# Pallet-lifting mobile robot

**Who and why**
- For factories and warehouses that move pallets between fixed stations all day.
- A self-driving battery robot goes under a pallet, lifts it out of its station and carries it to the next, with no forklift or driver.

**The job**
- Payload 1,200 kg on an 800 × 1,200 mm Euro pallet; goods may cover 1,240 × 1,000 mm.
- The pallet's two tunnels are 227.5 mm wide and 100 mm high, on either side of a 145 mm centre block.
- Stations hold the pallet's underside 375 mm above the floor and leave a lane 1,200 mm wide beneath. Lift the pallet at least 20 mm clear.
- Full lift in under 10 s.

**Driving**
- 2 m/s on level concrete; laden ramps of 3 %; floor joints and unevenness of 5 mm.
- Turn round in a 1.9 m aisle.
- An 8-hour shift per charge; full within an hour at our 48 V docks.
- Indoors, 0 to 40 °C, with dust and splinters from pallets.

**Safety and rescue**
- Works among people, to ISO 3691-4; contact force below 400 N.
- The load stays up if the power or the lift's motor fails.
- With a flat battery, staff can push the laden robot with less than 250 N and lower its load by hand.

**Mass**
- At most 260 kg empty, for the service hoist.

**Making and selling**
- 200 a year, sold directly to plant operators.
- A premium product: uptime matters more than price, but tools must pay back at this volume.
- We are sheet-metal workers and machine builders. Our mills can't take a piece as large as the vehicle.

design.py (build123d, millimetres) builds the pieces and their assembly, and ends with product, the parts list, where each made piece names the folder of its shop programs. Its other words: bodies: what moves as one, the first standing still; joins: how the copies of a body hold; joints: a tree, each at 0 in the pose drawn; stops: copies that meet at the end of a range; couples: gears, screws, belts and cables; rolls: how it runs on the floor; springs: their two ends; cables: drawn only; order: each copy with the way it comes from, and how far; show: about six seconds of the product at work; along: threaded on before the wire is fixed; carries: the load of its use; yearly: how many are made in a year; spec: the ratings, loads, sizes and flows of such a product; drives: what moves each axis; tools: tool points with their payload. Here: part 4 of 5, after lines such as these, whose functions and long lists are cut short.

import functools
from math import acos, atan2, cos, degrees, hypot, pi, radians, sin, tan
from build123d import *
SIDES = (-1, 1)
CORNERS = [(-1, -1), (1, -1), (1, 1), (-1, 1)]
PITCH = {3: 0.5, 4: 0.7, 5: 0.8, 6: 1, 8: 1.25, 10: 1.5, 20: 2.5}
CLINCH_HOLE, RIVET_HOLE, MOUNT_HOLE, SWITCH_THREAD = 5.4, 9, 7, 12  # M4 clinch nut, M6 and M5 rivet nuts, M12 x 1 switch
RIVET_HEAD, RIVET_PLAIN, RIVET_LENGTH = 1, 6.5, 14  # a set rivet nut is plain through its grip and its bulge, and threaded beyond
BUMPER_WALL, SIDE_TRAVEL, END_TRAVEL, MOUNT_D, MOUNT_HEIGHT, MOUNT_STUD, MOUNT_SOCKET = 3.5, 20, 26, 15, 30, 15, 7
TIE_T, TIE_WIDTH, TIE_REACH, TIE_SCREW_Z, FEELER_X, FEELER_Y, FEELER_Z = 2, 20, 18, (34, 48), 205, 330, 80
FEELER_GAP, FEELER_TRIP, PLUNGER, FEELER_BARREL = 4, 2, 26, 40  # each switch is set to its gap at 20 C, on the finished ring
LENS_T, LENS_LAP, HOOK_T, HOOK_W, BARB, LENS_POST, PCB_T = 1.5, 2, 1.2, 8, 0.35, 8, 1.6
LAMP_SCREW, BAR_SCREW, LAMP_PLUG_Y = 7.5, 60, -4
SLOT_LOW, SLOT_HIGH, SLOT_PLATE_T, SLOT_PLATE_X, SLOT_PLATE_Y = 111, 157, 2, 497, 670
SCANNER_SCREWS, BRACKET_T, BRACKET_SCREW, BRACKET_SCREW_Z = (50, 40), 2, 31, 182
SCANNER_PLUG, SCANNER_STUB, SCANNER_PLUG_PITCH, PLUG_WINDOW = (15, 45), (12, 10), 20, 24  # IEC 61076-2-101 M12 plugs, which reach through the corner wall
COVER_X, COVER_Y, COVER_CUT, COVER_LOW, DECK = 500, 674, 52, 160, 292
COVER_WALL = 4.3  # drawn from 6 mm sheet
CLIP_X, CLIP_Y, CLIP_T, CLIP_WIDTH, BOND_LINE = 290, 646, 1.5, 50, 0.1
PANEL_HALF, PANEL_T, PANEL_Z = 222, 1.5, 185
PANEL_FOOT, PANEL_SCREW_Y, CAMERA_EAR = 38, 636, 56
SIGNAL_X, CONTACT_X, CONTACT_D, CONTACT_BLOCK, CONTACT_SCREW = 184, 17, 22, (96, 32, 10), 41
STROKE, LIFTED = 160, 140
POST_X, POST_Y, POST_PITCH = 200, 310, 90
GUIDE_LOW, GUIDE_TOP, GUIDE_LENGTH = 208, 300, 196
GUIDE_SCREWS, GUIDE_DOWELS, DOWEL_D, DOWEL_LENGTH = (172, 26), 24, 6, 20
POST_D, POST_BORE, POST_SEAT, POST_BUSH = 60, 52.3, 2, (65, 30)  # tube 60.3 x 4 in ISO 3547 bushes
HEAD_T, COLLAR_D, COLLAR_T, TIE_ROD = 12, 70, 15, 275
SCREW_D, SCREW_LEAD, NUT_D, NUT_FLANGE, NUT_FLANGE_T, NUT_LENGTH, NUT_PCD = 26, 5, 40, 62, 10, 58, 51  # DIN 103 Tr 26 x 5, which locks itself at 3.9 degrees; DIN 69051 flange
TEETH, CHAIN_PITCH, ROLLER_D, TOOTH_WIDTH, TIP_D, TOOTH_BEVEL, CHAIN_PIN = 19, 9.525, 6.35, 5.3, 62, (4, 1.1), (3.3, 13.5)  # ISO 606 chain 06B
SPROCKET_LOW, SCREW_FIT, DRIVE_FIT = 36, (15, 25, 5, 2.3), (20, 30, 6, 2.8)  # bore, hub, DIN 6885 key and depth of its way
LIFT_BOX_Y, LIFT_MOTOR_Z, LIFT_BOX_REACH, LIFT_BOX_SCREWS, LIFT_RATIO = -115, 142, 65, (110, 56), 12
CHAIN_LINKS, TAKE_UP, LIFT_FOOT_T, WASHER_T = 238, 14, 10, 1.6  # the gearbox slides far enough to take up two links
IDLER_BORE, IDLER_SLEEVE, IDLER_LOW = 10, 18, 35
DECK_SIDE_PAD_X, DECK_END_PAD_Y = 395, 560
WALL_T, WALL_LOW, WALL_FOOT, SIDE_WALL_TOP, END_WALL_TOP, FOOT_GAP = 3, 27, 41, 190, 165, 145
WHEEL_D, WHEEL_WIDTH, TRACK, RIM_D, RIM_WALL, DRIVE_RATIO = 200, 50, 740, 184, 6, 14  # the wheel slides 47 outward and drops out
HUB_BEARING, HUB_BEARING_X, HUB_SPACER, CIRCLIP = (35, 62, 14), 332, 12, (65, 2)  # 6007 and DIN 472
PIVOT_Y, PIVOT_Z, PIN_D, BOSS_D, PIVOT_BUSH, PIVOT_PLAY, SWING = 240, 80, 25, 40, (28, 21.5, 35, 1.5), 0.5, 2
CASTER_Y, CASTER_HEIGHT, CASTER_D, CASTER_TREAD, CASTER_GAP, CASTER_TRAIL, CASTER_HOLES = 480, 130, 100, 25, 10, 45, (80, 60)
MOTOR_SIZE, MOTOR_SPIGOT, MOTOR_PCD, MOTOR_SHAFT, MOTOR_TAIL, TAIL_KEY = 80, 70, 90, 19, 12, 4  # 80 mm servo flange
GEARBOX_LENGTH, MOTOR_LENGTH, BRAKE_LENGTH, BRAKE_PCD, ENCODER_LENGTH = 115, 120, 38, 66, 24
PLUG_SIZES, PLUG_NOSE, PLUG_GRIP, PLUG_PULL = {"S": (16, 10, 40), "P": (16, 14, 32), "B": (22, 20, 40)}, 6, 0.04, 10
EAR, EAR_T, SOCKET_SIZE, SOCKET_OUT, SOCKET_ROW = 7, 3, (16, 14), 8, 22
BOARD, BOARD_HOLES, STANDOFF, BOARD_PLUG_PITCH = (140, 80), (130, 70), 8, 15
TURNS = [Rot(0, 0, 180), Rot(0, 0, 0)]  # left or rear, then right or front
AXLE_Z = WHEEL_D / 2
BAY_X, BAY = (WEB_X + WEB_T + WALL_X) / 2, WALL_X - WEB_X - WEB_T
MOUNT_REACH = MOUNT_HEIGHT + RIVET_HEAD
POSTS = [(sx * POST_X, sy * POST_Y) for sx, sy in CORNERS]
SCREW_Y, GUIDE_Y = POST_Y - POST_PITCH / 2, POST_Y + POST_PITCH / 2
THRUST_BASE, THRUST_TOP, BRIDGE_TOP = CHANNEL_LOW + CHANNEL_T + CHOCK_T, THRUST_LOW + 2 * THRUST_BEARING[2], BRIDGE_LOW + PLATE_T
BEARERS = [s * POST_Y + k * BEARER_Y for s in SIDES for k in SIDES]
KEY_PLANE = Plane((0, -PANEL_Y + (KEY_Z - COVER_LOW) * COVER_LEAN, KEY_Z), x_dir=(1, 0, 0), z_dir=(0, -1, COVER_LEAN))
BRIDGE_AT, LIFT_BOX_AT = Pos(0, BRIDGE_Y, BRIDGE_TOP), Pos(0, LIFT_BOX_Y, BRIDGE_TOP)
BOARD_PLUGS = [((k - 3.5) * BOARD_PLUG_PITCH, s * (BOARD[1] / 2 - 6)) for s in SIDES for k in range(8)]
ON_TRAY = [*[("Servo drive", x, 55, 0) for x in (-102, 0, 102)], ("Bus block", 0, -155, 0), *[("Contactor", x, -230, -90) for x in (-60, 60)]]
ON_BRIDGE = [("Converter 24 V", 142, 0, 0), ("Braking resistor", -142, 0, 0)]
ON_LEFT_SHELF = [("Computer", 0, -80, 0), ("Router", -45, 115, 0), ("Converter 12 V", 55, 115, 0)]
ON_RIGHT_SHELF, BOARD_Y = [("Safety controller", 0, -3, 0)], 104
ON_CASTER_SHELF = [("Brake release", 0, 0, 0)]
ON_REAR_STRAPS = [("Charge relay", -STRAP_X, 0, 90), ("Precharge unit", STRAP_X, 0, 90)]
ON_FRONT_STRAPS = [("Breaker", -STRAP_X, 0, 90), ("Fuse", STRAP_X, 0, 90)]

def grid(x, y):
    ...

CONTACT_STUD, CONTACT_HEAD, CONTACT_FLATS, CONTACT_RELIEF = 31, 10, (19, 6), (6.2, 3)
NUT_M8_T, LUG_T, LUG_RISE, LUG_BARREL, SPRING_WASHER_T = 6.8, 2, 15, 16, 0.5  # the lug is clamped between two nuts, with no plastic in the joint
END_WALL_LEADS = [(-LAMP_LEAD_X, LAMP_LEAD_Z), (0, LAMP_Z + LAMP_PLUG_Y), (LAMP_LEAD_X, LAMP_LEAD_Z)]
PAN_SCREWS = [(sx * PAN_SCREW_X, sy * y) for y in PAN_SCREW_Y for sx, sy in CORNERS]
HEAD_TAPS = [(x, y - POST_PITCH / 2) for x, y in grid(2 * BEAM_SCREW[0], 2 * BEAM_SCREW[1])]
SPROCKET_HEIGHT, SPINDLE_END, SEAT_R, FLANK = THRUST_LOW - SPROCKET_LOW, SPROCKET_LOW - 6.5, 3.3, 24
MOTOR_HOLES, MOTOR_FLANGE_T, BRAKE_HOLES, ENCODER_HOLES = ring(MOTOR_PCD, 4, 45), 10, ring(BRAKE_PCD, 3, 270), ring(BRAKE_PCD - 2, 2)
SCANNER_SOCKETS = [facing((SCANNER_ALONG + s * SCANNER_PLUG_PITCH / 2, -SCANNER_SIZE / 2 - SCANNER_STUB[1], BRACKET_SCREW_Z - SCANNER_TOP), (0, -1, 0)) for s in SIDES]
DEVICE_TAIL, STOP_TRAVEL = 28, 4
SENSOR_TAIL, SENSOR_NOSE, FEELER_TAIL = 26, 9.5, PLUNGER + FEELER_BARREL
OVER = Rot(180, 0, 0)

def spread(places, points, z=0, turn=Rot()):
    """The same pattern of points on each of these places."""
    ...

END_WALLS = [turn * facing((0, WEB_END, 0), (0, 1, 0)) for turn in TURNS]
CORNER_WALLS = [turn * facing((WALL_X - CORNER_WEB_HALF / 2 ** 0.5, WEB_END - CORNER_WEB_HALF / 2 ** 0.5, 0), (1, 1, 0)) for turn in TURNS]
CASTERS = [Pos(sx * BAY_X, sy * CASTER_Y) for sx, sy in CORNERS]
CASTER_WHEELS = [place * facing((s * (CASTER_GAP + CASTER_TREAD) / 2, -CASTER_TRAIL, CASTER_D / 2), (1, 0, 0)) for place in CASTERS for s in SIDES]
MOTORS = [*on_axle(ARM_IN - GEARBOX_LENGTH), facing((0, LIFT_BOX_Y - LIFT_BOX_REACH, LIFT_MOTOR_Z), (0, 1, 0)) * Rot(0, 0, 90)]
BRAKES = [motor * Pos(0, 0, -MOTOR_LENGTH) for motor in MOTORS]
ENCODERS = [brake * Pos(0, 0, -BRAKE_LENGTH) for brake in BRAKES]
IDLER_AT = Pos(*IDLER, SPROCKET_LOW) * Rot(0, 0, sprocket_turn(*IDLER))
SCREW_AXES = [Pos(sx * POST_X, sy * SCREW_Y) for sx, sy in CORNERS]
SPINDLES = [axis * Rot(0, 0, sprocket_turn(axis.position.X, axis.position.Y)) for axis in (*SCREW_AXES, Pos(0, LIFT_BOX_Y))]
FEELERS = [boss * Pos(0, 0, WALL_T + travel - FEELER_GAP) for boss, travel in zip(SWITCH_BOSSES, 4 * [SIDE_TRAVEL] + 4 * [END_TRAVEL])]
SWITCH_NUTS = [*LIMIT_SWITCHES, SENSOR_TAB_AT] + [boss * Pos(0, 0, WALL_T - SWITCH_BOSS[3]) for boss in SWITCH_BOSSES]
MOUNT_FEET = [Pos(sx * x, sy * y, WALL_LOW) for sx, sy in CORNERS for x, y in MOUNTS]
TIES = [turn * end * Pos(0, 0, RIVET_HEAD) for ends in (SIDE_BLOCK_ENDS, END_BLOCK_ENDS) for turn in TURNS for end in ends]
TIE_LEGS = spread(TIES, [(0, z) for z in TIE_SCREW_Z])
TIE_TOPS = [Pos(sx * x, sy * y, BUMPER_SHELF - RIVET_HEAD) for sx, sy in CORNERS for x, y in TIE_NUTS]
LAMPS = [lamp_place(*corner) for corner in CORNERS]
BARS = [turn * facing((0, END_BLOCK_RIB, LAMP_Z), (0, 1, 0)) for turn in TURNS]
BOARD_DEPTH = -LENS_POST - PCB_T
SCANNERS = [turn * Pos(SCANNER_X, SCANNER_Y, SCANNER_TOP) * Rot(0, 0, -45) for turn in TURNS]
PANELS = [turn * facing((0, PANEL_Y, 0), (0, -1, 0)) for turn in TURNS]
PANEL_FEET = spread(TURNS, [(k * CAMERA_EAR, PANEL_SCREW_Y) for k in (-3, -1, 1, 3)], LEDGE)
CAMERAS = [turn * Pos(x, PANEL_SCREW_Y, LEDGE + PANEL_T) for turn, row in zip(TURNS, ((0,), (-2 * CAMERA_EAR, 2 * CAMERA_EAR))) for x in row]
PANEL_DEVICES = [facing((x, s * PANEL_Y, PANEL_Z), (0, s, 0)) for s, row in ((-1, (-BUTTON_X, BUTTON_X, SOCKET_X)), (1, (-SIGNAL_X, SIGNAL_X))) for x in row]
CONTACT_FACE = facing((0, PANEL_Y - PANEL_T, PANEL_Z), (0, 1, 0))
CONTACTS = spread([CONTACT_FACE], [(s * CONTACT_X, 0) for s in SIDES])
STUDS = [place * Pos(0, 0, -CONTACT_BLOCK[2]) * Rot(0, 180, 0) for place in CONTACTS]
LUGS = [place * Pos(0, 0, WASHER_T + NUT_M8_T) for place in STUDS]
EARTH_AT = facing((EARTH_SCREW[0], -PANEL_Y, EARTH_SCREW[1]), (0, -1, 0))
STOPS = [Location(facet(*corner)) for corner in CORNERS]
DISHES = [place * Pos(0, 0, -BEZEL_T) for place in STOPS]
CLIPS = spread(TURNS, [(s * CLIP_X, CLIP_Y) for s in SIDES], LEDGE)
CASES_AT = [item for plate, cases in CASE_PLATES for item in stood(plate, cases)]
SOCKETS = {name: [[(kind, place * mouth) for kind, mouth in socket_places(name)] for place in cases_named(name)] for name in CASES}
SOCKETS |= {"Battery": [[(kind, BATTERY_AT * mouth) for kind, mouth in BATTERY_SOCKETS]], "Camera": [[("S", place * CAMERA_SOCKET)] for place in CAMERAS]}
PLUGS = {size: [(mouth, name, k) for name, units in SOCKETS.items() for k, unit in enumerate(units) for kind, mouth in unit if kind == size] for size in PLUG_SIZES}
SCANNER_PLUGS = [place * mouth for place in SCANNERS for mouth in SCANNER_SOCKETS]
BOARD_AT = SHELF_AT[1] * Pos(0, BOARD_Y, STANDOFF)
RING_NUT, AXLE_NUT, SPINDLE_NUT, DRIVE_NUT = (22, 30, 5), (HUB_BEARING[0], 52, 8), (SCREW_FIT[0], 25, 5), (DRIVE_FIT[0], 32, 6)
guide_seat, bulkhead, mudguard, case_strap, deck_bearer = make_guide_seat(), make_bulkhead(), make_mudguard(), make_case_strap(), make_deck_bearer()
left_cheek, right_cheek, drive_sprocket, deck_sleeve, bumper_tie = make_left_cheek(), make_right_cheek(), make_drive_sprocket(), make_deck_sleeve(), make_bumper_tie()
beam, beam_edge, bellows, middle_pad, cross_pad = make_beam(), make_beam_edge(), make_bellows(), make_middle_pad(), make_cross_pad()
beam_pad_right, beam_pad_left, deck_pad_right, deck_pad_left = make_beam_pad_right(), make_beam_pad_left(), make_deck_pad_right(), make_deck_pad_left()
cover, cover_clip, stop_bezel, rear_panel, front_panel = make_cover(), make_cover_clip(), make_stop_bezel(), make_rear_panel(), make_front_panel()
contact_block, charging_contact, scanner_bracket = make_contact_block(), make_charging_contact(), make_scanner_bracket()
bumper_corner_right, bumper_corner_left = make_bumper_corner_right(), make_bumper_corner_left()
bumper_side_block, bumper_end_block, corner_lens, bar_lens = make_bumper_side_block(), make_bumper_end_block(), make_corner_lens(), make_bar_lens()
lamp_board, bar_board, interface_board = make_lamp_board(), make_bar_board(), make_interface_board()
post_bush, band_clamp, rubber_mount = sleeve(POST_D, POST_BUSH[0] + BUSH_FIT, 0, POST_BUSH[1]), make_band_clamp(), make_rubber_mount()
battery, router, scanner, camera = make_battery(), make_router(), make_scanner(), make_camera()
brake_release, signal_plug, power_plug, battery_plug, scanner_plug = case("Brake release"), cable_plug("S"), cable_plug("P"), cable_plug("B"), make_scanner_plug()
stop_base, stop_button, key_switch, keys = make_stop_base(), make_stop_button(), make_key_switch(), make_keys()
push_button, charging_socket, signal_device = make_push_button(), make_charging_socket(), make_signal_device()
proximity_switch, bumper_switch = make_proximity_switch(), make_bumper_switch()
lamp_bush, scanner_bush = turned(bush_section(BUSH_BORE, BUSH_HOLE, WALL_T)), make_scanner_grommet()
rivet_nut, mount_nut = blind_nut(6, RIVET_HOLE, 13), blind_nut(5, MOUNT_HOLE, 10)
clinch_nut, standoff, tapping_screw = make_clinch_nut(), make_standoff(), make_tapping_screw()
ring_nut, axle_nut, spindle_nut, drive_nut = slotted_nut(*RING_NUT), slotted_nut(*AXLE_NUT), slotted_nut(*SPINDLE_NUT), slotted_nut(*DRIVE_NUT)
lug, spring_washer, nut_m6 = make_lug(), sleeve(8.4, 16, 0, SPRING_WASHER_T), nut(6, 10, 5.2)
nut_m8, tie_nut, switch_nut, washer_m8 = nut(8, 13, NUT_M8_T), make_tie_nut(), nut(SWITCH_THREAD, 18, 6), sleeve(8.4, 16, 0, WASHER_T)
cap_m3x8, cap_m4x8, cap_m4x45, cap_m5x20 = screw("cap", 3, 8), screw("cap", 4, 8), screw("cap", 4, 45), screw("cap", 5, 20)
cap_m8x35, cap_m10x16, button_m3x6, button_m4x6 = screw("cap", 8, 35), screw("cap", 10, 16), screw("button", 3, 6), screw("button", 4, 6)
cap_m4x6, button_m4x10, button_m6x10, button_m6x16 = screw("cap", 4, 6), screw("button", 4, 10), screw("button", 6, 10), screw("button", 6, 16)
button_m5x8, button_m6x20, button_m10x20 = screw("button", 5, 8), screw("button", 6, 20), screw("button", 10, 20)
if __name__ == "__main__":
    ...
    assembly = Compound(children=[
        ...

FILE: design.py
        *[place * cap_m4x8 for place in spread(SCANNERS, grid(*SCANNER_SCREWS), BRACKET_T)],  # Scanner screw
        *[place * scanner_plug for place in SCANNER_PLUGS],  # Scanner plug
        *[place * signal_plug for place, *_ in PLUGS["S"]],  # Signal plug
        *[place * power_plug for place, *_ in PLUGS["P"]],  # Power plug
        *[place * battery_plug for place, *_ in PLUGS["B"]],  # Battery plug

        PANELS[0] * rear_panel,  # Rear panel-1
        PANELS[1] * front_panel,  # Front panel-1
        *[place * Pos(0, 0, -SLOT_PLATE_T) * OVER * clinch_nut for place in PANEL_FEET],  # Panel nut
        *[place * Pos(0, 0, PANEL_T) * button_m4x6 for place in PANEL_FEET[0:4:3]],  # Panel screw
        *[place * camera for place in CAMERAS],  # Camera
        *[place * button_m4x10 for place in spread(CAMERAS, [(s * CAMERA_EAR, 0) for s in SIDES], EAR_T)],  # Camera screw
        *[place * push_button for place in PANEL_DEVICES[:2]],  # Push button
        PANEL_DEVICES[2] * charging_socket,  # Charging socket-1
        PANEL_DEVICES[3] * signal_device,  # Spotlight-1
        PANEL_DEVICES[4] * signal_device,  # Sounder-1
        *[place * Pos(0, 0, -PANEL_T) * OVER * ring_nut for place in PANEL_DEVICES],  # Panel ring nut
        EARTH_AT * button_m6x10,  # Earth screw-1
        EARTH_AT * Pos(0, 0, -PANEL_T) * OVER * nut_m6,  # Earth nut-1
        CONTACT_FACE * Pos(0, 0, -CONTACT_BLOCK[2]) * contact_block,  # Contact block-1
        *[place * charging_contact for place in CONTACTS],  # Charging contact
        *[place * washer_m8 for place in STUDS],  # Contact washer
        *[place * Pos(0, 0, WASHER_T) * nut_m8 for place in STUDS],  # Contact nut
        *[place * lug for place in LUGS],  # Contact lug
        *[place * Pos(0, 0, LUG_T) * spring_washer for place in LUGS],  # Lug washer
        *[place * Pos(0, 0, LUG_T + SPRING_WASHER_T) * nut_m8 for place in LUGS],  # Lug nut
        *[place * button_m4x10 for place in spread([CONTACT_FACE], [(s * CONTACT_SCREW, 0) for s in SIDES], PANEL_T)],  # Contact screw

        Pos() * cover,  # Cover-1
        *[Pos(0, y, DECK - COVER_WALL) * deck_bearer for y in BEARERS],  # Deck bearer
        *[Pos(x, y, DECK) * deck_sleeve for x, y in POSTS],  # Deck sleeve
        *[place * cover_clip for place in CLIPS],  # Cover clip
        *[place * Pos(0, 0, CLIP_T) * clinch_nut for place in CLIPS],  # Clip nut
        *[place * Pos(0, 0, -SLOT_PLATE_T) * OVER * button_m4x6 for place in CLIPS],  # Cover screw
        *[place * stop_bezel for place in DISHES],  # Stop bezel
        *[place * stop_base for place in STOPS],  # Stop switch
        *[place * stop_button for place in STOPS],  # Stop button
        Location(KEY_PLANE) * key_switch,  # Key switch-1
        Location(KEY_PLANE) * keys,  # Keys-1
        *[place * Pos(0, 0, -COVER_WALL) * OVER * ring_nut for place in (*DISHES, Location(KEY_PLANE))],  # Cover ring nut
        *[turn * Pos(0, 0, DECK) * deck_pad_right for turn in TURNS],  # Deck pad right
        *[turn * Pos(0, 0, DECK) * deck_pad_left for turn in TURNS],  # Deck pad left
        *[Pos(0, k * DECK_END_PAD_Y, DECK) * cross_pad for k in (-1, 0, 1)],  # Cross pad
        *[turn * Pos(DECK_SIDE_PAD_X, 0, DECK) * middle_pad for turn in TURNS],  # Deck side pad

        *[turn * bumper_corner_right for turn in TURNS],  # Bumper corner right
        *[turn * bumper_corner_left for turn in TURNS],  # Bumper corner left
        *[turn * bumper_side_block for turn in TURNS],  # Bumper side block
        *[turn * bumper_end_block for turn in TURNS],  # Bumper end block
        *[place * Pos(0, 0, WALL_T + MOUNT_REACH) * OVER * mount_nut for place in MOUNT_FEET],  # Bumper nut
        *[place * Pos(0, 0, WALL_T) * rubber_mount for place in MOUNT_FEET],  # Rubber mount
        *[place * OVER * button_m5x8 for place in MOUNT_FEET],  # Mount screw
        *[place * bumper_tie for place in TIES],  # Bumper tie
        *[place * Pos(0, 0, -RIVET_HEAD) * rivet_nut for place in TIE_LEGS],  # Block nut
        *[place * Pos(0, 0, TIE_T) * button_m6x16 for place in TIE_LEGS],  # Block screw
        *[place * Pos(0, 0, RIVET_HEAD) * OVER * rivet_nut for place in TIE_TOPS],  # Corner nut
        *[place * Pos(0, 0, -TIE_T) * OVER * button_m6x16 for place in TIE_TOPS],  # Corner screw
        *[place * bumper_switch for place in FEELERS],  # Bumper switch
        *[place * lamp_bush for place in spread(END_WALLS, END_WALL_LEADS)],  # Lamp grommet
        *[place * corner_lens for place in LAMPS],  # Corner lens
        *[place * Pos(0, 0, BOARD_DEPTH) * lamp_board for place in LAMPS],  # Lamp board
        *[place * tapping_screw for place in spread(LAMPS, [(s * LAMP_SCREW, 0) for s in SIDES], BOARD_DEPTH, OVER)],  # Lamp screw
        *[place * bar_lens for place in BARS],  # Bar lens
        *[place * Pos(0, 0, BOARD_DEPTH) * bar_board for place in BARS],  # Bar board
        *[place * tapping_screw for place in spread(BARS, [(s * BAR_SCREW, 0) for s in SIDES], BOARD_DEPTH, OVER)],  # Bar screw
    ])


# The product

BLACK, GLOSS, SHELL, SKIRT, PAD_GREY = "#202022 paint", "#0c0c0e paint", "#262324 plastic", "#332f2f plastic", "#58565a rubber"
STEEL, SHEET, ALUMINIUM = "mild steel S235", "steel DC01", "aluminium 6061-T6"
X, Y, Z = Vector(1, 0, 0), Vector(0, 1, 0), Vector(0, 0, 1)
HANDS = ("left", "right")
QUARTERS = ("rear left", "rear right", "front right", "front left")
BUMPER_CORNERS = ["Bumper corner right-1", "Bumper corner left-1", "Bumper corner right-2", "Bumper corner left-2"]
SHELVES = ["Left shelf-1", "Right shelf-1"]


def xyz(point):
    return [round(v, 4) + 0.0 for v in Vector(point)]


def one(name, k=0):
    return f"{name}-{k + 1}"


def some(name, count, k=0):
    """The k-th set of so many copies."""
    return [one(name, k * count + i) for i in range(count)]


def each(k, *names):
    """The copies of these pieces that belong to unit k; a (name, count) has several."""
    return [copy for name in names for copy in (some(*name, k) if isinstance(name, tuple) else [one(name, k)])]


def outward(place):
    return place.z_axis.direction


def made(material, finish, *names):
    return {name: {"folder": name.lower().replace(" ", "_"), "material": material, "finish": finish} for name in names}


def bought(what, finish, material, grams, threads=(), **more):
    return {"bought": what, "finish": finish, "material": material, "grams": grams, **({"threads": list(threads)} if threads else {}), **more}


def standard(what, *names):
    return {name: {"bought": what} for name in names}


def thread(male, d, z0, z1, pitch=None, at=(0, 0)):
    return {"male": male, "d": d, "pitch": pitch or PITCH[d], "from": xyz((*at, z0)), "to": xyz((*at, z1))}


def put(copies, way=None, travel=60, **more):
    return {"put": [copies] if isinstance(copies, str) else copies, **({"from": xyz(way), "travel": travel} if way else {}), **more}


def built(name, steps, way, travel):
    """Put together aside, then fitted as one."""
    return [{"group": name, "steps": steps}, put("@" + name, way, travel)]


DRIVE_BOX, LIFT_BOX = f"planetary gearbox {DRIVE_RATIO}:1, 90 frame, keyed shaft 20", f"right-angle gearbox {LIFT_RATIO}:1, bevel and planetary, keyed shaft 20"
MOTOR = "brushless servo motor 48 V 1000 W 3000 rpm 3.2 N m, 80 frame, rear shaft with hexagon socket"
SPRING_BRAKE, LEAD_SCREW = "spring-applied brake 24 V 12 W 6 N m", f"self-locking trapezoidal lead screw Tr {SCREW_D} x {SCREW_LEAD} with greased bronze flanged nut and a safety nut pinned to it, ends machined"
CASTER, HUB_BALL, THRUST_BALL = "twin-wheel swivel castor 2 x 100 x 25, crowned polyurethane, 500 kg", "ball bearing 6007-2RS-C3", "angular contact ball bearing 7203-B-2RS"
STOP_SWITCH, KEY_SWITCH = "emergency stop switch 22 mm, twist release, 2 NC, 24 V 3 A", "key switch 22 mm, 4 positions, the emergency one springing back to off, 3 poles, 24 V 3 A, with two keys"
MOTOR_THREADS = [thread(False, 5, 0, 13, at=at) for at in MOTOR_HOLES]
DEVICE_THREAD = [thread(True, 22, 0, -DEVICE_TAIL, 1.5)]
SPINDLE_THREAD, DRIVE_THREAD = [[thread(True, fit[0], SPROCKET_LOW + 1, SPINDLE_END, 1)] for fit in (SCREW_FIT, DRIVE_FIT)]
BRASS_NUT = bought("brass hexagon nut M8", "brass", "brass", 5, [thread(False, 8, 0, NUT_M8_T)])
RIVET_NUT, MOUNT_NUT = [bought(f"blind rivet nut M{d}, flat head", "zinc steel", "steel", grams, [thread(False, d, -RIVET_PLAIN, -RIVET_LENGTH)]) for d, grams in ((6, 4), (5, 2))]
CHOCKING, IDLER_UNIT = "steel-filled epoxy chocking resin, cast in place", f"idler sprocket 06B-1, {TEETH} teeth, on a sealed ball bearing, bore {IDLER_BORE}"
PANEL_RING = bought("ring nut M22 x 1.5", "black plastic", "PA6", 2, [thread(False, 22, 0, RING_NUT[2], 1.5)])

PIECES = {
    **made(STEEL, BLACK, "Inner web", "Side wall", "End wall", "Corner wall", "Screw channel", "Bridge", "Caster shelf", "Left shelf", "Right shelf", "Pivot pad"),
    **made("structural steel S355", BLACK, "Deck tube", "Rail", "Bogie arm", "Pivot boss", "Caster pad"),
    **made(SHEET, GLOSS, "Lower slot plate", "Upper slot plate"),
    **made(SHEET, BLACK, "Rear panel", "Front panel", "Scanner bracket"),
    **made("galvanised steel DX51D", "zinc steel", "Cover clip", "Belly pan"),
    **made("aluminium 5052-H32", "aluminium", "Power tray"),
    **made(STEEL, "zinc steel", "Keeper", "Stop collar", "Head plate", "Thrust cap"),
    **made("steel C45", "blackened steel", "Pivot pin", "Axle", "Sprocket", "Thrust housing", "Inner spacer", "Outer spacer"),
    **made("structural steel S355", "chrome", "Guide post"),
    **made(ALUMINIUM, "aluminium", "Hub housing", "Wheel hub", "Guide housing", "Push tube"),
    **made("aluminium A356", "#a9a7a8 paint", "Beam"),
    **made("rubber EPDM", "#2b2929 rubber", "Beam edge"),
    **made("rubber NR", PAD_GREY, "Beam pad right", "Beam pad left", "Middle pad"),
    **made("rubber NR", "#2f2d2f rubber", "Deck pad right", "Deck pad left", "Cross pad"),
    **made("rubber CR", "#121212 rubber", "Bellows"),
    **made("ABS", SHELL, "Cover"),
    **made("ABS", "#f2b90f plastic", "Stop bezel"),
    **made("HDPE", SKIRT, "Bumper corner right", "Bumper corner left", "Bumper side block", "Bumper end block"),
    **made("PC", "#4d7dff plastic", "Corner lens", "Bar lens"),
    **made("acetal (POM)", "black plastic", "Contact block"),
    **made("copper", "silver", "Charging contact"),
    **made("FR4", "green plastic", "Lamp board", "Bar board", "Interface board"),
    **made("TPU", "#b8742a plastic", "Tyre"),
    **made(STEEL, BLACK, "Guide seat", "Bulkhead", "Case strap", "Left cheek", "Right cheek"),
    **made(SHEET, BLACK, "Mudguard"),
    **made("galvanised steel DX51D", "zinc steel", "Bumper tie"),
    **made("steel C45", "blackened steel", "Drive sprocket"),
    **made("aluminium 6063-T6", "aluminium", "Deck bearer"),
    **made("rubber EPDM", "#121212 rubber", "Deck sleeve"),

    **made(STEEL, BLACK, "Switch boss", "Hoist socket", "Crank guide"),
    **made(SHEET, BLACK, "Grip liner"),
    **made(STEEL, BLACK, "Sensor tab"),

    **dict.fromkeys(("Drive motor stator", "Lift motor stator"), bought(MOTOR, "black paint", "aluminium", 2100, [thread(False, 4, -MOTOR_LENGTH, 9 - MOTOR_LENGTH, at=at) for at in BRAKE_HOLES])),
    **dict.fromkeys(("Drive motor rotor", "Lift motor rotor"), bought(MOTOR, "steel", "steel", 900)),
    "Brake": bought(SPRING_BRAKE, "zinc steel", "steel", 650, [thread(False, 3, -BRAKE_LENGTH, 7 - BRAKE_LENGTH, at=at) for at in ENCODER_HOLES]),
    "Brake disc": bought(SPRING_BRAKE, "steel", "steel", 60),
    "Encoder": bought("two-channel hollow-shaft safety encoder 5 V 0.5 W, 2500 lines", "black plastic", "PA6", 110),
    "Drive gearbox": bought(DRIVE_BOX, "grey paint", "steel", 2400, MOTOR_THREADS),
    "Drive gearbox input": bought(DRIVE_BOX, "steel", "steel", 200),
    "Drive gearbox output": bought(DRIVE_BOX, "steel", "steel", 1100),
    "Lift gearbox": bought(LIFT_BOX, "grey paint", "aluminium", 2600, [{**MOTOR_THREADS[0], "from": xyz((x, -LIFT_BOX_REACH, LIFT_MOTOR_Z - BRIDGE_TOP + z)), "to": xyz((x, 13 - LIFT_BOX_REACH, LIFT_MOTOR_Z - BRIDGE_TOP + z))} for x, z in MOTOR_HOLES]),
    "Lift gearbox input": bought(LIFT_BOX, "steel", "steel", 200),
    "Lift gearbox output": bought(LIFT_BOX, "steel", "steel", 1000, DRIVE_THREAD),
    "Lead screw": bought(LEAD_SCREW, "steel", "steel", 900, SPINDLE_THREAD),
    "Lead nut": bought(LEAD_SCREW, "bronze", "bronze", 480),
    "Chain": bought(f"roller chain 06B-1, {CHAIN_LINKS} links, riveted endless", "blackened steel", "steel", 910),
    "Idler sprocket": bought(IDLER_UNIT, "blackened steel", "steel", 85),
    "Idler inner ring": bought(IDLER_UNIT, "steel", "steel", 20),
    "Guide chock": bought(CHOCKING, "grey plastic", "resin", 60),
    "Thrust chock": bought(CHOCKING, "grey plastic", "resin", 18),
    "Grease nipple": bought("funnel grease nipple DIN 3405 A, M6", "zinc steel", "steel", 2, [thread(True, 6, 0, -6)]),
    "Wear strip": bought("cast nylon wear strip 20 x 3 x 320", "white plastic", "PA6", 22),
    "Sprocket key": bought("parallel key DIN 6885 A 5 x 5 x 14", "steel", "steel", 2.5),
    "Sprocket nut": bought("locknut KM2 M15 x 1", "steel", "steel", 11, [thread(False, SPINDLE_NUT[0], 0, SPINDLE_NUT[2], 1)]),
    "Drive sprocket key": bought("parallel key DIN 6885 A 6 x 6 x 14", "steel", "steel", 3.5),
    "Drive sprocket nut": bought("locknut KM4 M20 x 1", "steel", "steel", 21, [thread(False, DRIVE_NUT[0], 0, DRIVE_NUT[2], 1)]),
    "Axle nut": bought("self-locking locknut KM7 M35 x 1.5", "steel", "steel", 68, [thread(False, HUB_BEARING[0], 0, AXLE_NUT[2], 1.5)]),
    "Hub bearing outer ring": bought(HUB_BALL, "steel", "steel", 100),
    "Hub bearing inner ring": bought(HUB_BALL, "steel", "steel", 55),
    "Thrust bearing outer ring": bought(THRUST_BALL, "steel", "steel", 43),
    "Thrust bearing inner ring": bought(THRUST_BALL, "steel", "steel", 22),
    "Circlip": bought("circlip DIN 472 62 x 2", "blackened steel", "spring steel", 11, flexible=True),
    "Pivot bush": bought("flanged composite plain bearing bush 25 x 28 x 21.5", "bronze", "bronze", 25),
    "Post bush": bought("composite plain bearing bush 60 x 65 x 30", "bronze", "bronze", 110),
    "Bogie buffer": bought("conical rubber buffer 16 x 20, stud M5", "black rubber", "rubber", 6, [thread(True, 5, 0, -9)]),
    "Caster plate": bought(CASTER, "zinc steel", "steel", 550),
    "Caster fork": bought(CASTER, "zinc steel", "steel", 800),
    "Caster wheel": bought(CASTER, "#b8742a plastic", "polyurethane", 470),
    "Band clamp": bought("stainless band clamp 7 wide", "blackened steel", "stainless steel 304", 14, flexible=True),
    "Rubber mount": bought(f"rubber mount {MOUNT_D} x {MOUNT_HEIGHT}, 40 Shore A, M5 stud and socket", "black rubber", "rubber", 12, [thread(True, 5, MOUNT_HEIGHT, MOUNT_HEIGHT + MOUNT_STUD), thread(False, 5, 0, MOUNT_SOCKET)]),

    "Battery": bought("LiFePO4 battery 48 V 40 Ah with BMS protection, thermistor, CAN, wake inputs for key and charger, auxiliary output, and two charge ports with a contactor each", "#3c5a78 paint", "steel", 24000),
    "Servo drive": bought("servo drive 48 V 25 A, 75 A peak, CAN, safe torque off, brake output", "aluminium", "aluminium", 480),
    "Bus block": bought("DC bus distribution block 48 V 160 A with 80 A brake chopper and 40 A branch fuses", "grey plastic", "PA6", 380),
    "Fuse": bought("two-way fuse holder 80 V with fuses of 125 A and 10 A", "black plastic", "PA6", 110),
    "Breaker": bought("two-pole DC circuit breaker 80 V 100 A with lockable handle", "black plastic", "PA6", 260),
    "Contactor": bought("safety contactor 80 V 150 A, coil 24 V 4 W, mirror contact", "black plastic", "PA6", 300),
    "Precharge unit": bought("precharge unit 80 V, 10 ohm 50 W resistor, relay 24 V 1 W and link voltage monitor", "black plastic", "PA6", 110),
    "Charge relay": bought("charge inlet relay 80 V with 20 A fuse, coil 48 V 1 W fed by the charger, wake output and auxiliary contact", "black plastic", "PA6", 90),
    "Converter 24 V": bought("DC converter 48 V to 24 V 200 W, fused", "aluminium", "aluminium", 420),
    "Converter 12 V": bought("DC converter 24 V to 12 V 60 W", "aluminium", "aluminium", 160),
    "Braking resistor": bought("braking resistor 0.82 ohm 200 W, 5 kW for 3 s, with thermal cut-out", "aluminium", "aluminium", 480),
    "Computer": bought("fanless computer 12 V 25 W with CAN, Ethernet and USB 3", "black paint", "aluminium", 1000),
    "Router": bought("802.11ac router 12 V 5 W with three Ethernet ports and two aerials", "black plastic", "ABS", 170),
    "Safety controller": bought("safety controller 24 V 6 W, PL d, with speed monitor", "yellow plastic", "PC", 520),
    "Brake release": bought("brake release unit 24 V, three 12 W outputs behind diodes, key input, with its own protected 24 V 2 Ah standby battery, thermistor and charger", "grey plastic", "PC", 800),
    "Scanner": bought("safety laser scanner 24 V 4 W, 275 degrees, PL d, measured data over Ethernet", "#141416 plastic", "PC", 670,
                      [*[thread(False, 4, 0, -8, at=at) for at in grid(*SCANNER_SCREWS)],
                       *[{**thread(True, SCANNER_STUB[0], 0, 0, 1), "from": xyz(mouth.position), "to": xyz(mouth.position + Y * SCANNER_STUB[1])} for mouth in SCANNER_SOCKETS]]),
    "Camera": bought("stereo depth camera, USB 3, 5 V 3 W", "#141416 plastic", "aluminium", 75),
    "Stop switch": bought(STOP_SWITCH, "black plastic", "PA6", 30, DEVICE_THREAD),
    "Stop button": bought(STOP_SWITCH, "#d21f26 plastic", "PA6", 12),
    "Key switch": bought(KEY_SWITCH, "stainless steel", "zinc", 60, DEVICE_THREAD),
    "Keys": bought(KEY_SWITCH, "nickel", "brass", 18),
    "Push button": bought("stainless push button 22 mm, 24 V 2 A", "stainless steel", "stainless steel 304", 35, DEVICE_THREAD),
    "Charging socket": bought("charging socket 22 mm, 60 V 20 A, with pilot pin and screw cap", "black plastic", "PA6", 40, DEVICE_THREAD),
    "Spotlight": bought("LED floor spotlight 22 mm, 24 V 3 W", "black plastic", "aluminium", 35, DEVICE_THREAD),
    "Sounder": bought("panel sounder 22 mm, 24 V 0.5 W", "black plastic", "ABS", 22, DEVICE_THREAD),
    "Proximity switch": bought("inductive proximity switch M12, 4 mm range, 24 V 0.2 W", "nickel", "brass", 25, [thread(True, SWITCH_THREAD, -SENSOR_TAIL, SENSOR_NOSE, 1)]),
    "Tooth sensor": bought("Hall gear-tooth sensor M12, PNP, 0 to 15 kHz, air gap to 1.5 mm, 24 V 0.2 W", "nickel", "brass", 25, [thread(True, SWITCH_THREAD, -SENSOR_TAIL, SENSOR_NOSE, 1)]),
    "Bumper switch": bought(f"plunger safety switch M12, 2 NC, 24 V 1 A, spring return 5 N, opens at {FEELER_TRIP} mm of its {PLUNGER} mm travel", "nickel", "brass", 40,
                            [thread(True, SWITCH_THREAD, -FEELER_TAIL, -PLUNGER, 1)]),

    "Signal plug": bought("keyed latching cable plug, for signals and supplies to 5 A", "grey plastic", "PA6", 6),
    "Power plug": bought("keyed latching cable plug, for cores to 4 mm2", "green plastic", "PA6", 12),
    "Battery plug": bought("keyed latching single-pole battery plug, for cores to 25 mm2", "orange plastic", "PA6", 35),
    "Scanner plug": bought("M12 cable plug, straight, coded", "black plastic", "PA6", 15, [thread(False, SCANNER_STUB[0], 0, 2 - SCANNER_STUB[1], 1)]),
    "Rail nut": RIVET_NUT, "Bumper nut": MOUNT_NUT, "Block nut": RIVET_NUT, "Corner nut": RIVET_NUT, "Panel ring nut": PANEL_RING, "Cover ring nut": PANEL_RING,
    "Contact nut": BRASS_NUT, "Lug nut": BRASS_NUT,
    "Contact lug": bought("right-angle tube cable lug 16 mm2, M8", "tin", "copper", 10),
    "Lamp grommet": bought("snap-in cable grommet 16, for 3 mm sheet", "black rubber", "rubber", 1),
    "Scanner grommet": bought("snap-in oval cable grommet 44 x 24, for 6 mm sheet", "black rubber", "rubber", 3),
    "Standoff": bought("hexagon standoff M3 x 8, male and female", "brass", "brass", 1.5, [thread(True, 3, 0, -5), thread(False, 3, STANDOFF, STANDOFF - 6)]),
    **standard("CLINCH M4", "Tray nut", "Panel nut", "Clip nut"),
    **standard(f"ROD M10x{TIE_ROD}", "Tie rod"),
    **standard("ISO7040 M10", "Tie nut"),
    **standard("ISO4035 M12x1", "Switch nut"),
    **standard("ISO7089 M8", "Lift gearbox washer", "Guide washer", "Contact washer"),
    **standard("DIN137 M8", "Lug washer"),
    **standard("ISO4032 M6", "Earth nut"),
    **standard(f"ISO2338 {DOWEL_D}x{DOWEL_LENGTH}", "Guide dowel"),
    **standard("TAPPING 2.2x8", "Lamp screw", "Bar screw"),
    **standard("ISO4762 M3x8", "Encoder screw"),
    **standard("ISO4762 M4x6", "Bracket screw"),
    **standard("ISO4762 M4x8", "Case screw", "Scanner screw"),
    **standard("ISO4762 M4x45", "Brake screw"),
    **standard("ISO4762 M5x20", "Motor screw"),
    **standard("ISO4762 M6x20", "Battery screw", "Tray screw"),
    **standard("ISO4762 M8x16", "Wheel screw"),
    **standard("ISO4762 M8x20", "Lift gearbox screw"),
    **standard("ISO4762 M8x30", "Guide screw"),
    **standard("ISO4762 M8x35", "Hub screw"),
    **standard("ISO4762 M10x16", "Caster screw"),
    **standard("ISO7380 M3x6", "Board screw"),
    **standard("ISO7380 M4x6", "Pan screw", "Panel screw", "Cover screw"),
    **standard("ISO7380 M4x10", "Camera screw", "Contact screw"),
    **standard("ISO7380 M5x8", "Mount screw"),
    **standard("ISO7380 M6x10", "Keeper screw", "Earth screw"),
    **standard("ISO7380 M6x16", "Block screw", "Corner screw"),
    **standard("ISO7380 M6x20", "Lead nut screw"),
    **standard("ISO7380 M10x20", "Idler screw"),
    **standard("ISO10642 M5x40", "Thrust screw"),
    **standard("ISO10642 M6x25", "Head screw"),
    **standard("ISO10642 M6x30", "Beam screw"),
}

PIECES["Deck side pad"] = {**PIECES["Cross pad"], "folder": PIECES["Middle pad"]["folder"]}
PIECES["Head plate"]["threads"] = [thread(False, 10, POST_SEAT, HEAD_T, at=(0, POST_PITCH / 2)), *[thread(False, 6, 0, HEAD_T, at=at) for at in HEAD_TAPS]]
PIECES["Contact block"]["threads"] = [thread(False, 4, 0, CONTACT_BLOCK[2], at=(s * CONTACT_SCREW, 0)) for s in SIDES]
PIECES["Charging contact"]["threads"] = [thread(True, 8, 0, -CONTACT_STUD)]

BEAM_POSTS, FRONT_CASTER, DRIVE_SPROCKET = [(0, 3), (1, 2)], (3, 2), ["Drive sprocket-1", "Drive sprocket key-1", "Drive sprocket nut-1"]
BLOCKS, CHEEK_NAMES = [*some("Bumper side block", 2), *some("Bumper end block", 2)], ["Left cheek-1", "Right cheek-1"]
MOTOR_FITTINGS = [("Motor screw", 4), "Brake", ("Brake screw", 3), "Encoder", ("Encoder screw", 2)]
POST_PIECES = ["Lead nut", ("Lead nut screw", 6), "Push tube", "Guide post", "Stop collar", "Tie rod", "Tie nut", "Head plate", ("Head screw", 4)]
BEAM_PADS = ["Beam pad right", "Beam pad left", "Middle pad"]
PLUG_NAMES = {"S": "Signal plug", "P": "Power plug", "B": "Battery plug"}
DECK_PADS = [*some("Deck pad right", 2), *some("Deck pad left", 2), *some("Cross pad", 3), *some("Deck side pad", 2)]

# The ties screw the four corners and the four blocks into one ring that floats on eight rubber mounts, of 7.6 N/mm together. From -10 to 45 C the gap at the end switches
#   runs from 0.8 to 6.6, so none is pressed by cold, and a push of 55 N (75 N when hot) opens one. The ring meets the chassis after 26 along the robot and 17 across, before
#   a plunger bottoms. With the scanners' fields muted the safety controller holds the robot to 0.1 m/s, and its corners to 0.05 m/s in a turn. Loaded and hot it then stops
#   in 23 (8.6 to trip, 10 in 100 ms, 4.2 under the brakes), and presses with 185 N, of the 400 N that ISO 3691-4 allows. Here the ring stands with the chassis
BODIES = {"chassis": some("Inner web", 2)}
for k, hand in enumerate(HANDS):
    BODIES[f"{hand} bogie"] = each(k, "Bogie arm", "Pivot boss", "Caster pad", ("Pivot bush", 2), ("Bogie buffer", 2), "Hub housing", ("Hub bearing outer ring", 2), "Outer spacer", "Circlip",
                                   "Drive gearbox", ("Hub screw", 4), "Drive motor stator", *MOTOR_FITTINGS) + each(FRONT_CASTER[k], "Caster plate", ("Caster screw", 4)) + [CHEEK_NAMES[k]]
    BODIES[f"{hand} wheel"] = each(k, "Axle", ("Hub bearing inner ring", 2), "Inner spacer", "Axle nut", "Wheel hub", "Tyre", ("Wheel screw", 6), "Drive gearbox output")
    BODIES[f"{hand} rotor"] = each(k, "Drive motor rotor", "Drive gearbox input", "Brake disc")
    BODIES[f"{hand} beam"] = each(k, "Beam", "Beam edge", ("Beam screw", 4), ("Grease nipple", 2), *BEAM_PADS) + [copy for i in BEAM_POSTS[k] for copy in (*each(i, *POST_PIECES), one("Band clamp", 2 * i + 1))]
for k, quarter in enumerate(QUARTERS):
    BODIES[f"{quarter} fork"] = each(k, "Caster fork")
    BODIES.update({f"{quarter} caster {i + 1}": [wheel] for i, wheel in enumerate(some("Caster wheel", 2, k))})
    BODIES[f"{quarter} screw"] = each(k, "Lead screw", ("Thrust bearing inner ring", 2), "Sprocket", "Sprocket key", "Sprocket nut")
    BODIES[f"{quarter} stop"] = each(k, "Stop button")
BODIES["lift sprocket"] = ["Lift gearbox output-1", *DRIVE_SPROCKET]
BODIES["idler"] = ["Idler sprocket-1"]
BODIES["lift rotor"] = ["Lift motor rotor-1", "Lift gearbox input-1", "Brake disc-3"]

# Welds are MAG fillets, stitched along the thin plates. Pads, edges, sleeves, bearers and clips are bonded with elastic polyurethane.
# The chocks bond to the bare steel of seats and channels, and come away from the waxed jig. Each plug is gripped by its socket; its latch is left out
JOINS = []
for k in (0, 1):
    web, wall, end, corner = each(k, "Inner web", "Side wall", "End wall", "Corner wall")
    JOINS += [[web, other, "weld"] for other in (*some("End wall", 2), *some("Deck tube", 3), *some("Rail", 4), *some("Screw channel", 2), "Bridge-1", one("Caster shelf", k), SHELVES[k], one("Pivot pad", k))]
    JOINS += [[wall, other, "weld"] for other in (one("End wall", 1 - k), corner, "Deck tube-2", one("Deck tube", 2 - 2 * k), one("Caster shelf", k), SHELVES[k], one("Pivot pad", 2 + k))]
    JOINS += [[corner, end, "weld"], [corner, one("Deck tube", 2 * k), "weld"]]
    JOINS += [[plate, other, "weld"] for plate in each(k, "Lower slot plate", "Upper slot plate") for other in (end, one("Side wall", 1 - k))]
    JOINS += [[web, one("Guide seat", i), "weld"] for i in BEAM_POSTS[k]]
    JOINS += [[rib, other, "weld"] for i in BEAM_POSTS[k] for rib in some("Bulkhead", 2, i) for other in (one("Guide seat", i), wall)]
    JOINS += [[one("Mudguard", k), other, "weld"] for other in (SHELVES[k], web, wall)]
    JOINS += [[strap, one("Deck tube", 2 * k), "weld"] for strap in some("Case strap", 2, k)]
    JOINS += [[boss, plate, "weld"] for i, plate in ((k, wall), (2 + k, end)) for boss in some("Switch boss", 2, i)]
    JOINS += [[one("Hoist socket", 2 * k + i), other, "weld"] for i in (0, 1) for other in (end, one("Inner web", (i + k) % 2))]
    JOINS += [[one("Grip liner", k), one("Upper slot plate", 1 - k), "weld"]]
    JOINS += [[side, other, "weld"] for side in (one("Bogie arm", k), CHEEK_NAMES[k]) for other in each(k, "Pivot boss", "Caster pad")] + [[one("Bogie arm", k), CHEEK_NAMES[k], "weld"]]
    JOINS += [[bush, one("Pivot boss", k), "press"] for bush in some("Pivot bush", 2, k)]
    JOINS += [[race, one("Hub housing", k), "press"] for race in some("Hub bearing outer ring", 2, k)]
    JOINS += [[race, one("Axle", k), "press"] for race in some("Hub bearing inner ring", 2, k)]
    JOINS += [[*each(k, "Tyre", "Wheel hub"), "overmould"]]
    JOINS += [[other, one("Beam", k), "glue"] for other in each(k, "Beam edge", *BEAM_PADS)]
    JOINS += [[insert, one("Upper slot plate", k), "press"] for insert in some("Panel nut", 4, k)]
    JOINS += [[grommet, end, "snap"] for grommet in some("Lamp grommet", 3, k)] + [[*each(k, "Scanner grommet", "Scanner bracket"), "snap"]]
    JOINS += [[*each(k, "Bar lens", "Bumper end block"), "snap"]]
for k in range(4):
    JOINS += [[insert, one("Rail", k), "crimp"] for insert in some("Rail nut", 2, k)]
    JOINS += [[insert, BUMPER_CORNERS[k], "crimp"] for insert in each(k, ("Bumper nut", 2), ("Corner nut", 2))]
    JOINS += [[insert, BLOCKS[k], "crimp"] for insert in some("Block nut", 4, k)]
    JOINS += [[other, "Cover-1", "glue"] for other in each(k, "Deck bearer", "Deck sleeve")]
    JOINS += [[*each(k, "Guide chock", "Guide seat"), "glue"], [one("Thrust chock", k), one("Screw channel", k // 2), "glue"]]
    JOINS += [[other, one("Guide housing", k), "press"] for other in each(k, ("Post bush", 2), ("Guide dowel", 2))]
    JOINS += [[race, one("Lead screw", k), "press"] for race in some("Thrust bearing inner ring", 2, k)]
    JOINS += [[one("Band clamp", 2 * k), one("Bellows", k), "clamp"]]
    JOINS += [[one("Corner lens", k), BUMPER_CORNERS[k], "snap"], [*each(k, "Clip nut", "Cover clip"), "press"], [one("Cover clip", k), "Cover-1", "glue"]]
JOINS += [["Crank guide-1", "End wall-1", "weld"], ["Sensor tab-1", "Screw channel-1", "weld"]]
JOINS += [[one(name, i), one(host, k), "press"] for kind, name in PLUG_NAMES.items() for i, (_, host, k) in enumerate(PLUGS[kind])]
JOINS += [[insert, "Power tray-1", "press"] for insert in some("Tray nut", 2 * len(ON_TRAY))]
JOINS += [[pad, "Cover-1", "glue"] for pad in DECK_PADS] + [[strip, "Belly pan-1", "glue"] for strip in some("Wear strip", 3)]


def joint(name, on, at, axis, kind="hinge", **more):
    return {"name": name, "type": kind, "on": on, "moves": name, "at": xyz(at), "axis": xyz(axis), **more}


LIFT_RANGE, LIFTS = [-LIFTED, STROKE - LIFTED], ("left beam", "lift")
JOINTS, STOP_PAIRS, COUPLES = [], [], []
for k, (s, hand) in enumerate(zip(SIDES, HANDS)):
    JOINTS += [joint(f"{hand} bogie", "chassis", (s * BAY_X, PIVOT_Y, PIVOT_Z), X, range=[-SWING, SWING], holds_by="load"),
               joint(f"{hand} wheel", f"{hand} bogie", (s * TRACK / 2, 0, AXLE_Z), -X), joint(f"{hand} rotor", f"{hand} bogie", MOTORS[k].position, -X),
               joint(LIFTS[k], "chassis", (s * POST_X, GUIDE_Y, GUIDE_TOP), Z, "slide", moves=f"{hand} beam", range=LIFT_RANGE)]
    STOP_PAIRS += [{"joint": f"{hand} bogie", "at": way * SWING, "between": [one("Bogie arm", k), one("Deck tube", 1 + i)]} for i, way in enumerate(SIDES)]
    STOP_PAIRS += [{"joint": LIFTS[k], "at": end, "between": each(BEAM_POSTS[k][0], piece, "Guide housing")} for end, piece in zip(LIFT_RANGE, ("Head plate", "Stop collar"))]
    COUPLES += [{"follows": f"{hand} rotor", "drive": f"{hand} wheel", "ratio": DRIVE_RATIO, "between": each(k, "Drive gearbox input", "Drive gearbox output"), "unit": True}]
for k, quarter in enumerate(QUARTERS):
    JOINTS += [joint(f"{quarter} fork", ("chassis", "chassis", "right bogie", "left bogie")[k], CASTERS[k].position + Z * (CASTER_HEIGHT - 10), Z),
               *[joint(f"{quarter} caster {i + 1}", f"{quarter} fork", CASTER_WHEELS[2 * k + i].position, -X) for i in (0, 1)],
               joint(f"{quarter} screw", "chassis", SCREW_AXES[k].position + Z * THRUST_TOP, -Z),
               joint(f"{quarter} stop", "chassis", STOPS[k].position, outward(STOPS[k]), "slide", range=[-STOP_TRAVEL, 0], holds_by=each(k, "Stop button", "Stop switch"))]
JOINTS += [joint("lift sprocket", "chassis", LIFT_BOX_AT.position, -Z), joint("lift rotor", "chassis", MOTORS[2].position, Y), joint("idler", "chassis", IDLER_AT.position, -Z)]
COUPLES += [{"follows": f"{QUARTERS[k]} screw", "drive": "lift", "ratio": 360 / SCREW_LEAD, "between": each(k, "Lead screw", "Lead nut"), "unit": True} for k in BEAM_POSTS[1]]
COUPLES += [{"follows": f"{QUARTERS[k]} screw", "drive": f"{QUARTERS[i]} screw", "ratio": 1, "between": [one("Sprocket", k), one("Sprocket", i)], "belt": "Chain-1"} for k, i in zip(*BEAM_POSTS)]
COUPLES += [{"follows": "left beam", "drive": "rear left screw", "ratio": SCREW_LEAD / 360, "between": ["Lead nut-1", "Lead screw-1"], "unit": True},
            {"follows": "lift sprocket", "drive": "rear right screw", "between": ["Drive sprocket-1", "Sprocket-2"], "belt": "Chain-1", "crossed": True},
            {"follows": "idler", "drive": "rear left screw", "ratio": 1, "between": ["Idler sprocket-1", "Sprocket-1"], "belt": "Chain-1"},
            {"follows": "lift rotor", "drive": "lift sprocket", "ratio": LIFT_RATIO, "between": ["Lift gearbox input-1", "Lift gearbox output-1"], "unit": True}]


def motor_steps(k, motor, way):
    return [put(motor, way, 45), put(some("Motor screw", 4, k), way, 25), put(each(k, "Brake", "Brake disc"), way, 55), put(some("Brake screw", 3, k), way, 50),
            put(one("Encoder", k), way, 15), put(some("Encoder screw", 2, k), way, 12)]


def caster_steps(k):
    return [put(each(k, "Caster plate", "Caster fork", ("Caster wheel", 2)), -Z, 140), put(some("Caster screw", 4, k), -Z, 130)]


def bogie_steps(k):
    out = X * SIDES[k]
    bearings = [each(2 * k + i, "Hub bearing outer ring", "Hub bearing inner ring") for i in (0, 1)]
    hub = [put(one("Hub housing", k)), put(bearings[0], out), put(each(k, "Inner spacer", "Outer spacer"), out), put(bearings[1], out), put(one("Circlip", k), out, 15),
           put(one("Axle", k), out), put(one("Axle nut", k), -out, 30)]
    wheel = [put(one("Wheel hub", k)), put(one("Tyre", k), in_place="poured")]  # injected round the hub in its mould
    return [put(one("Bogie arm", k)), put(one("Pivot boss", k), out, 120), put(one("Caster pad", k), -Z, 30), put(CHEEK_NAMES[k], out, 120),
            *[put(one("Pivot bush", 2 * k + i), X * end, 30) for i, end in enumerate(SIDES)], put(some("Bogie buffer", 2, k), Z, 15),
            *built(f"{HANDS[k]} hub", hub, out, 20), put(each(k, "Drive gearbox", "Drive gearbox input", "Drive gearbox output"), -out), put(some("Hub screw", 4, k), -out, 150),
            *motor_steps(k, each(k, "Drive motor stator", "Drive motor rotor"), -out), *built(f"{HANDS[k]} tyred wheel", wheel, out, 70), put(some("Wheel screw", 6, k), out, 20),
            *caster_steps(FRONT_CASTER[k])]


def post_steps(k):
    out, quarter = X * CORNERS[k][0], QUARTERS[k]
    bearings = [each(2 * k + i, "Thrust bearing outer ring", "Thrust bearing inner ring") for i in (1, 0)]
    spindle = [put(each(k, "Lead screw", "Lead nut")), put(one("Push tube", k), Z, 70), put(some("Lead nut screw", 6, k), -Z, 230), put(one("Thrust cap", k), -Z),
               *[put(bearing, -Z) for bearing in bearings], put(one("Sprocket key", k), SPINDLES[k].x_axis.direction, 25), put(one("Thrust housing", k), -Z)]
    guide = [put(one("Guide housing", k)), *[put(one("Post bush", 2 * k + i), Z * way, 40) for i, way in enumerate(SIDES)]]
    return [*built(f"{quarter} spindle", spindle, Z, 250), put(some("Thrust screw", 4, k), path=[xyz(Z * 45), xyz(out * -70), xyz(Z * 350)]),
            *built(f"{quarter} guide", guide, Z, 250), put(some("Guide dowel", 2, k), out, 20), put(some("Guide washer", 4, k), out, 10), put(some("Guide screw", 4, k), out, 35),
            put(one("Guide post", k), Z, 130), put(one("Head plate", k), Z, 20), put(some("Head screw", 4, k), Z, 30), put(one("Tie rod", k), Z, 290),
            put(one("Stop collar", k), -Z, 25), put(one("Tie nut", k), -Z, 20)]


def lamp_steps(kind, lens_name, k, out):
    return built(f"{kind.lower()} {k + 1}", [put(one(lens_name, k)), put(one(f"{kind} board", k), -out, 15), put(some(f"{kind} screw", 2, k), -out, 12)], out, 20)


def case_steps(first, cases, way=Z):
    """The cases from this place in the list on, and their screws."""
    names = [name for name, _ in CASES_AT]
    rows = range(first, first + len(cases))
    return [put([one(names[i], names[:i].count(names[i])) for i in rows], way, 150), put([copy for i in rows for copy in some("Case screw", 2, i)], way, 15)]


def plug_step(hosts, s, pull, *away):
    """The plugs of these cases whose sockets look forward (1) or back (-1)."""
    plugs = [one(name, i) for kind, name in PLUG_NAMES.items() for i, (mouth, host, _) in enumerate(PLUGS[kind]) if host in hosts and outward(mouth).Y * s > 0]
    return put(plugs, path=[xyz(move) for move in (Y * s * pull, *away)])


# Chassis
SEATS = [[one("Guide seat", i) for i in posts] for posts in BEAM_POSTS]
ORDER = [put("Inner web-1"), put(["Pivot pad-1", *SEATS[0]], -X, 20), put([*some("Screw channel", 2), "Bridge-1"], X, 20), put("Sensor tab-1", Y, 20), put(some("Rail", 4), X, 20)]
ORDER += built("right web", [put("Inner web-2"), put(["Pivot pad-2", *SEATS[1]], X, 20)], X, 20)
for k, s in enumerate(SIDES):
    bosses = [*some("Switch boss", 2, 2 + k), *some("Hoist socket", 2, k), *([] if k else ["Crank guide-1"])]
    ORDER += built(f"end {k + 1}", [put(one("End wall", k)), put(bosses, -Y * s, 10)], Y * s, 240) + [put([one("Caster shelf", k), SHELVES[k]], X * s, 20)]
for k, s in enumerate(SIDES):
    ORDER += built(f"{HANDS[k]} wall", [put(one("Side wall", k)), put([one("Pivot pad", 2 + k), *some("Switch boss", 2, k)], -X * s, 20)], X * s, 30)
ORDER += [put([*some("Bulkhead", 8), *some("Mudguard", 2)], Z, 150), put(some("Corner wall", 2), Z, 150), put(some("Deck tube", 3), Z, 50), put(some("Case strap", 4), Z, 90)]
ORDER += [put(one(name, k), way * s, travel) for k, s in enumerate(SIDES) for name, way, travel in (("Lower slot plate", Y, 1120), ("Upper slot plate", Y - X, 60))]
ORDER += [put(some("Grip liner", 2), Z, 40), put(some("Rail nut", 8), Z, 20), put(some("Panel nut", 8), -Z, 10)]
# The setting jig stands on the bridge, with a dummy for each guide and each thrust housing
ORDER += [put([*some("Guide chock", 4), *some("Thrust chock", 4)], in_place="poured")]
# Grommets and switches
ORDER += [put(some("Lamp grommet", 3, k), -Y * s, 20) for k, s in enumerate(SIDES)]
for k, (switch, place) in enumerate(zip([*some("Proximity switch", 2), "Tooth sensor-1", *some("Bumper switch", 8)], SWITCH_NUTS)):
    ORDER += [put(switch, outward(place), 70) if "Bumper" in switch else put(switch, -outward(place), 30), put(one("Switch nut", k), -outward(place), 45)]
# Running gear
for k, s in enumerate(SIDES):
    ORDER += built(f"{HANDS[k]} running gear", bogie_steps(k), -Z, 260)
    ORDER += [put(one("Pivot pin", k), X * s, 215), put(one("Keeper", k), path=[xyz(Z * -4), xyz(X * s * 20)]), put(some("Keeper screw", 2, k), X * s, 20), *caster_steps(k)]
# Lift
ORDER += built("lift drive", [put(["Lift gearbox-1", "Lift gearbox input-1", "Lift gearbox output-1"]), *motor_steps(2, ["Lift motor stator-1", "Lift motor rotor-1"], -Y), put(DRIVE_SPROCKET[1], SPINDLES[4].x_axis.direction, 8)], Z, 250)
ORDER += [put(some("Lift gearbox washer", 4), Z, 10), put(some("Lift gearbox screw", 4), Z, 25)]
for k in range(4):
    ORDER += post_steps(k)
ORDER += [put([*some("Sprocket", 4), DRIVE_SPROCKET[0]], -Z, 30), put([*some("Sprocket nut", 4), DRIVE_SPROCKET[2]], -Z, 12),
          put(["Idler sprocket-1", "Idler inner ring-1"], -Z, 30), put("Idler screw-1", -Z, 25), put("Chain-1", in_place="wound")]
ORDER += built("chain guard", [put("Belly pan-1"), put(some("Wear strip", 3), Z, 10)], -Z, 20) + [put(some("Pan screw", len(PAN_SCREWS)), -Z, 10)]
# Electrics
ORDER += case_steps(len(ON_TRAY), ON_BRIDGE + ON_LEFT_SHELF + ON_RIGHT_SHELF + ON_CASTER_SHELF)
ORDER += [put(some("Standoff", 4), Z, 10), put("Interface board-1", Z, 120), put(some("Board screw", 4), Z, 10)]
ORDER += built("power unit", [put("Power tray-1"), put(some("Tray nut", 2 * len(ON_TRAY)), -Z, 10), *case_steps(0, ON_TRAY)], Z, 270)
ORDER += [put(some("Tray screw", 4), Z, 25), put("Battery-1", Z, 360), put(some("Battery screw", 4), Z, 25)]
ORDER += [plug_step(["Battery"], 1, 190), plug_step(["Servo drive"], 1, PLUG_PULL, Z * 150), plug_step(["Battery", "Servo drive", "Safety controller"], -1, PLUG_PULL, Z * 150),
          plug_step(["Computer", "Router"], -1, 30, Z * 150), plug_step(["Brake release"], -1, PLUG_PULL, Z * 60, Y * 70, Z * 100)]
for k, s in enumerate(SIDES):
    out = outward(CORNER_WALLS[k])
    ORDER += [put(one("Scanner bracket", k), out, 30), put(some("Bracket screw", 2, k), out, 12), put(one("Scanner grommet", k), -out, 10),
              *built(f"scanner {k + 1}", [put(one("Scanner", k)), put(some("Scanner plug", 2, k), -out, 15)], out, 140), put(some("Scanner screw", 4, k), Z, 12)]
ORDER += built("rear controls", [put("Rear panel-1"), put([*some("Push button", 2), "Charging socket-1"], -Y, 35), put(some("Panel ring nut", 3), Y, 35),
                                 put("Earth screw-1", -Y, 15), put("Earth nut-1", Y, 15)], -Y, 60)
ORDER += built("charging block", [put("Contact block-1"), put(some("Charging contact", 2), Y, 30),
                                  *[put(some(name, 2), -Y, 25) for name in ("Contact washer", "Contact nut", "Contact lug", "Lug washer", "Lug nut")]], None, 0)[:1]
ORDER += built("front controls", [put("Front panel-1"), put("@charging block", -Y, 30), put(some("Contact screw", 2), Y, 15)], Y, 60)
ORDER += [put(some("Panel screw", 2), Z, 12), put(some("Camera", 3), Z, 50), put(some("Camera screw", 6), Z, 130), *[plug_step(["Camera"], s, PLUG_PULL, Z * 150) for s in SIDES]]
ORDER += [put(["Spotlight-1", "Sounder-1"], Y, 35), put(["Panel ring nut-4", "Panel ring nut-5"], -Y, 35)]
ORDER += case_steps(len(CASES_AT) - 4, ON_REAR_STRAPS, -Y) + case_steps(len(CASES_AT) - 2, ON_FRONT_STRAPS, Y)
# Bumper; its lamps are plugged in while the robot is open
for k, (sx, sy) in enumerate(CORNERS):
    corner_steps = [put(BUMPER_CORNERS[k]), put(each(k, ("Bumper nut", 2), ("Corner nut", 2)), -Z, 20), put(some("Rubber mount", 2, k), -Z, 20), *lamp_steps("Lamp", "Corner lens", k, outward(LAMPS[k]))]
    ORDER += built(f"{QUARTERS[k]} bumper", corner_steps, (sx, sy, 0), 120) + [put(some("Mount screw", 2, k), -Z, 15)]
for k, block in enumerate(BLOCKS):
    block_steps = [put(block), *[put(each(i, piece), outward(TIES[i]), 20) for i in (2 * k, 2 * k + 1) for piece in (("Block nut", 2), "Bumper tie", ("Block screw", 2))]]
    ORDER += built(f"block {k + 1}", block_steps + (lamp_steps("Bar", "Bar lens", k - 2, outward(BARS[k - 2])) if "end" in block else []), -Z, 90)
ORDER += [put(some("Corner screw", 8), -Z, 20)]
# Bellows, cover and beams
ORDER += [put(some("Bellows", 4), Z, 200), put(some("Band clamp", 8), in_place="wound")]
COVER_STEPS = [put("Cover-1")]
for k in range(4):
    out = outward(STOPS[k])
    COVER_STEPS += built(f"clip {k + 1}", [put(one("Cover clip", k)), put(one("Clip nut", k), Z, 10)], -Z, 40)
    COVER_STEPS += [put(one("Stop bezel", k), out, 10), put(each(k, "Stop switch", "Stop button"), out, 35), put(one("Cover ring nut", k), -out, 30)]
COVER_STEPS += [put(["Key switch-1", "Keys-1"], KEY_PLANE.z_dir, 35), put("Cover ring nut-5", -KEY_PLANE.z_dir, 30), put(DECK_PADS, Z, 10),
                put(some("Deck bearer", 4), -Z, 130), put(some("Deck sleeve", 4), Z, 40)]
ORDER += built("hood", COVER_STEPS, Z, 300) + [put(some("Cover screw", 4), -Z, 150)]
for k in (0, 1):
    ORDER += built(f"{HANDS[k]} padded beam", [put(one("Beam", k)), put(one("Beam edge", k), -Z, 20), put(each(k, *BEAM_PADS), Z, 10)], Z, 30) + [put(each(k, ("Beam screw", 4), ("Grease nipple", 2)), Z, 35)]


# Harness. An end: the body that carries it, where the cable starts, the way that it leaves, and how far it keeps that way before a slanted run.

RED, MINUS, ORANGE, GREY, GREEN, YELLOW = "red rubber", "black rubber", "orange rubber", "grey rubber", "green rubber", "yellow rubber"


def end_on(place, point, way, body="chassis", slant=0):
    at = (place * Pos(point)).position
    return body, at, (place * Pos(Vector(point) + way)).position - at, slant


def socket(name, index, k=0, slant=0):
    """The tail of the plug in a socket, or the mouth of a screw terminal."""
    kind, mouth = SOCKETS[name][k][index]
    return end_on(mouth, (0, 0, PLUG_SIZES[kind][2] if kind in PLUG_SIZES else 0), Z, slant=slant)


def plug(index):
    return end_on(BOARD_AT, (*BOARD_PLUGS[index], PCB_T), Z)


def tail(place, length=DEVICE_TAIL, aside=0, slant=0):
    return end_on(place, (aside, 0, -length), -Z, slant=slant)

def motor_end(k, part, flank=1):
    """The plug of the motor (0), its brake (1) or its encoder (2); the brake's release lead and the encoder's second channel leave by the other flank."""
    place, side, up, back = [(MOTORS[k], 13, MOTOR_SIZE / 2 + 10, 30 - MOTOR_LENGTH), (BRAKES[k], 7, 44, -BRAKE_LENGTH / 2), (ENCODERS[k], 7, 32, -ENCODER_LENGTH / 2)][part]
    way = (1, -1, -1)[k] * flank
    return end_on(place, (way * side, up, back), X * way, ("left bogie", "right bogie", "chassis")[k])
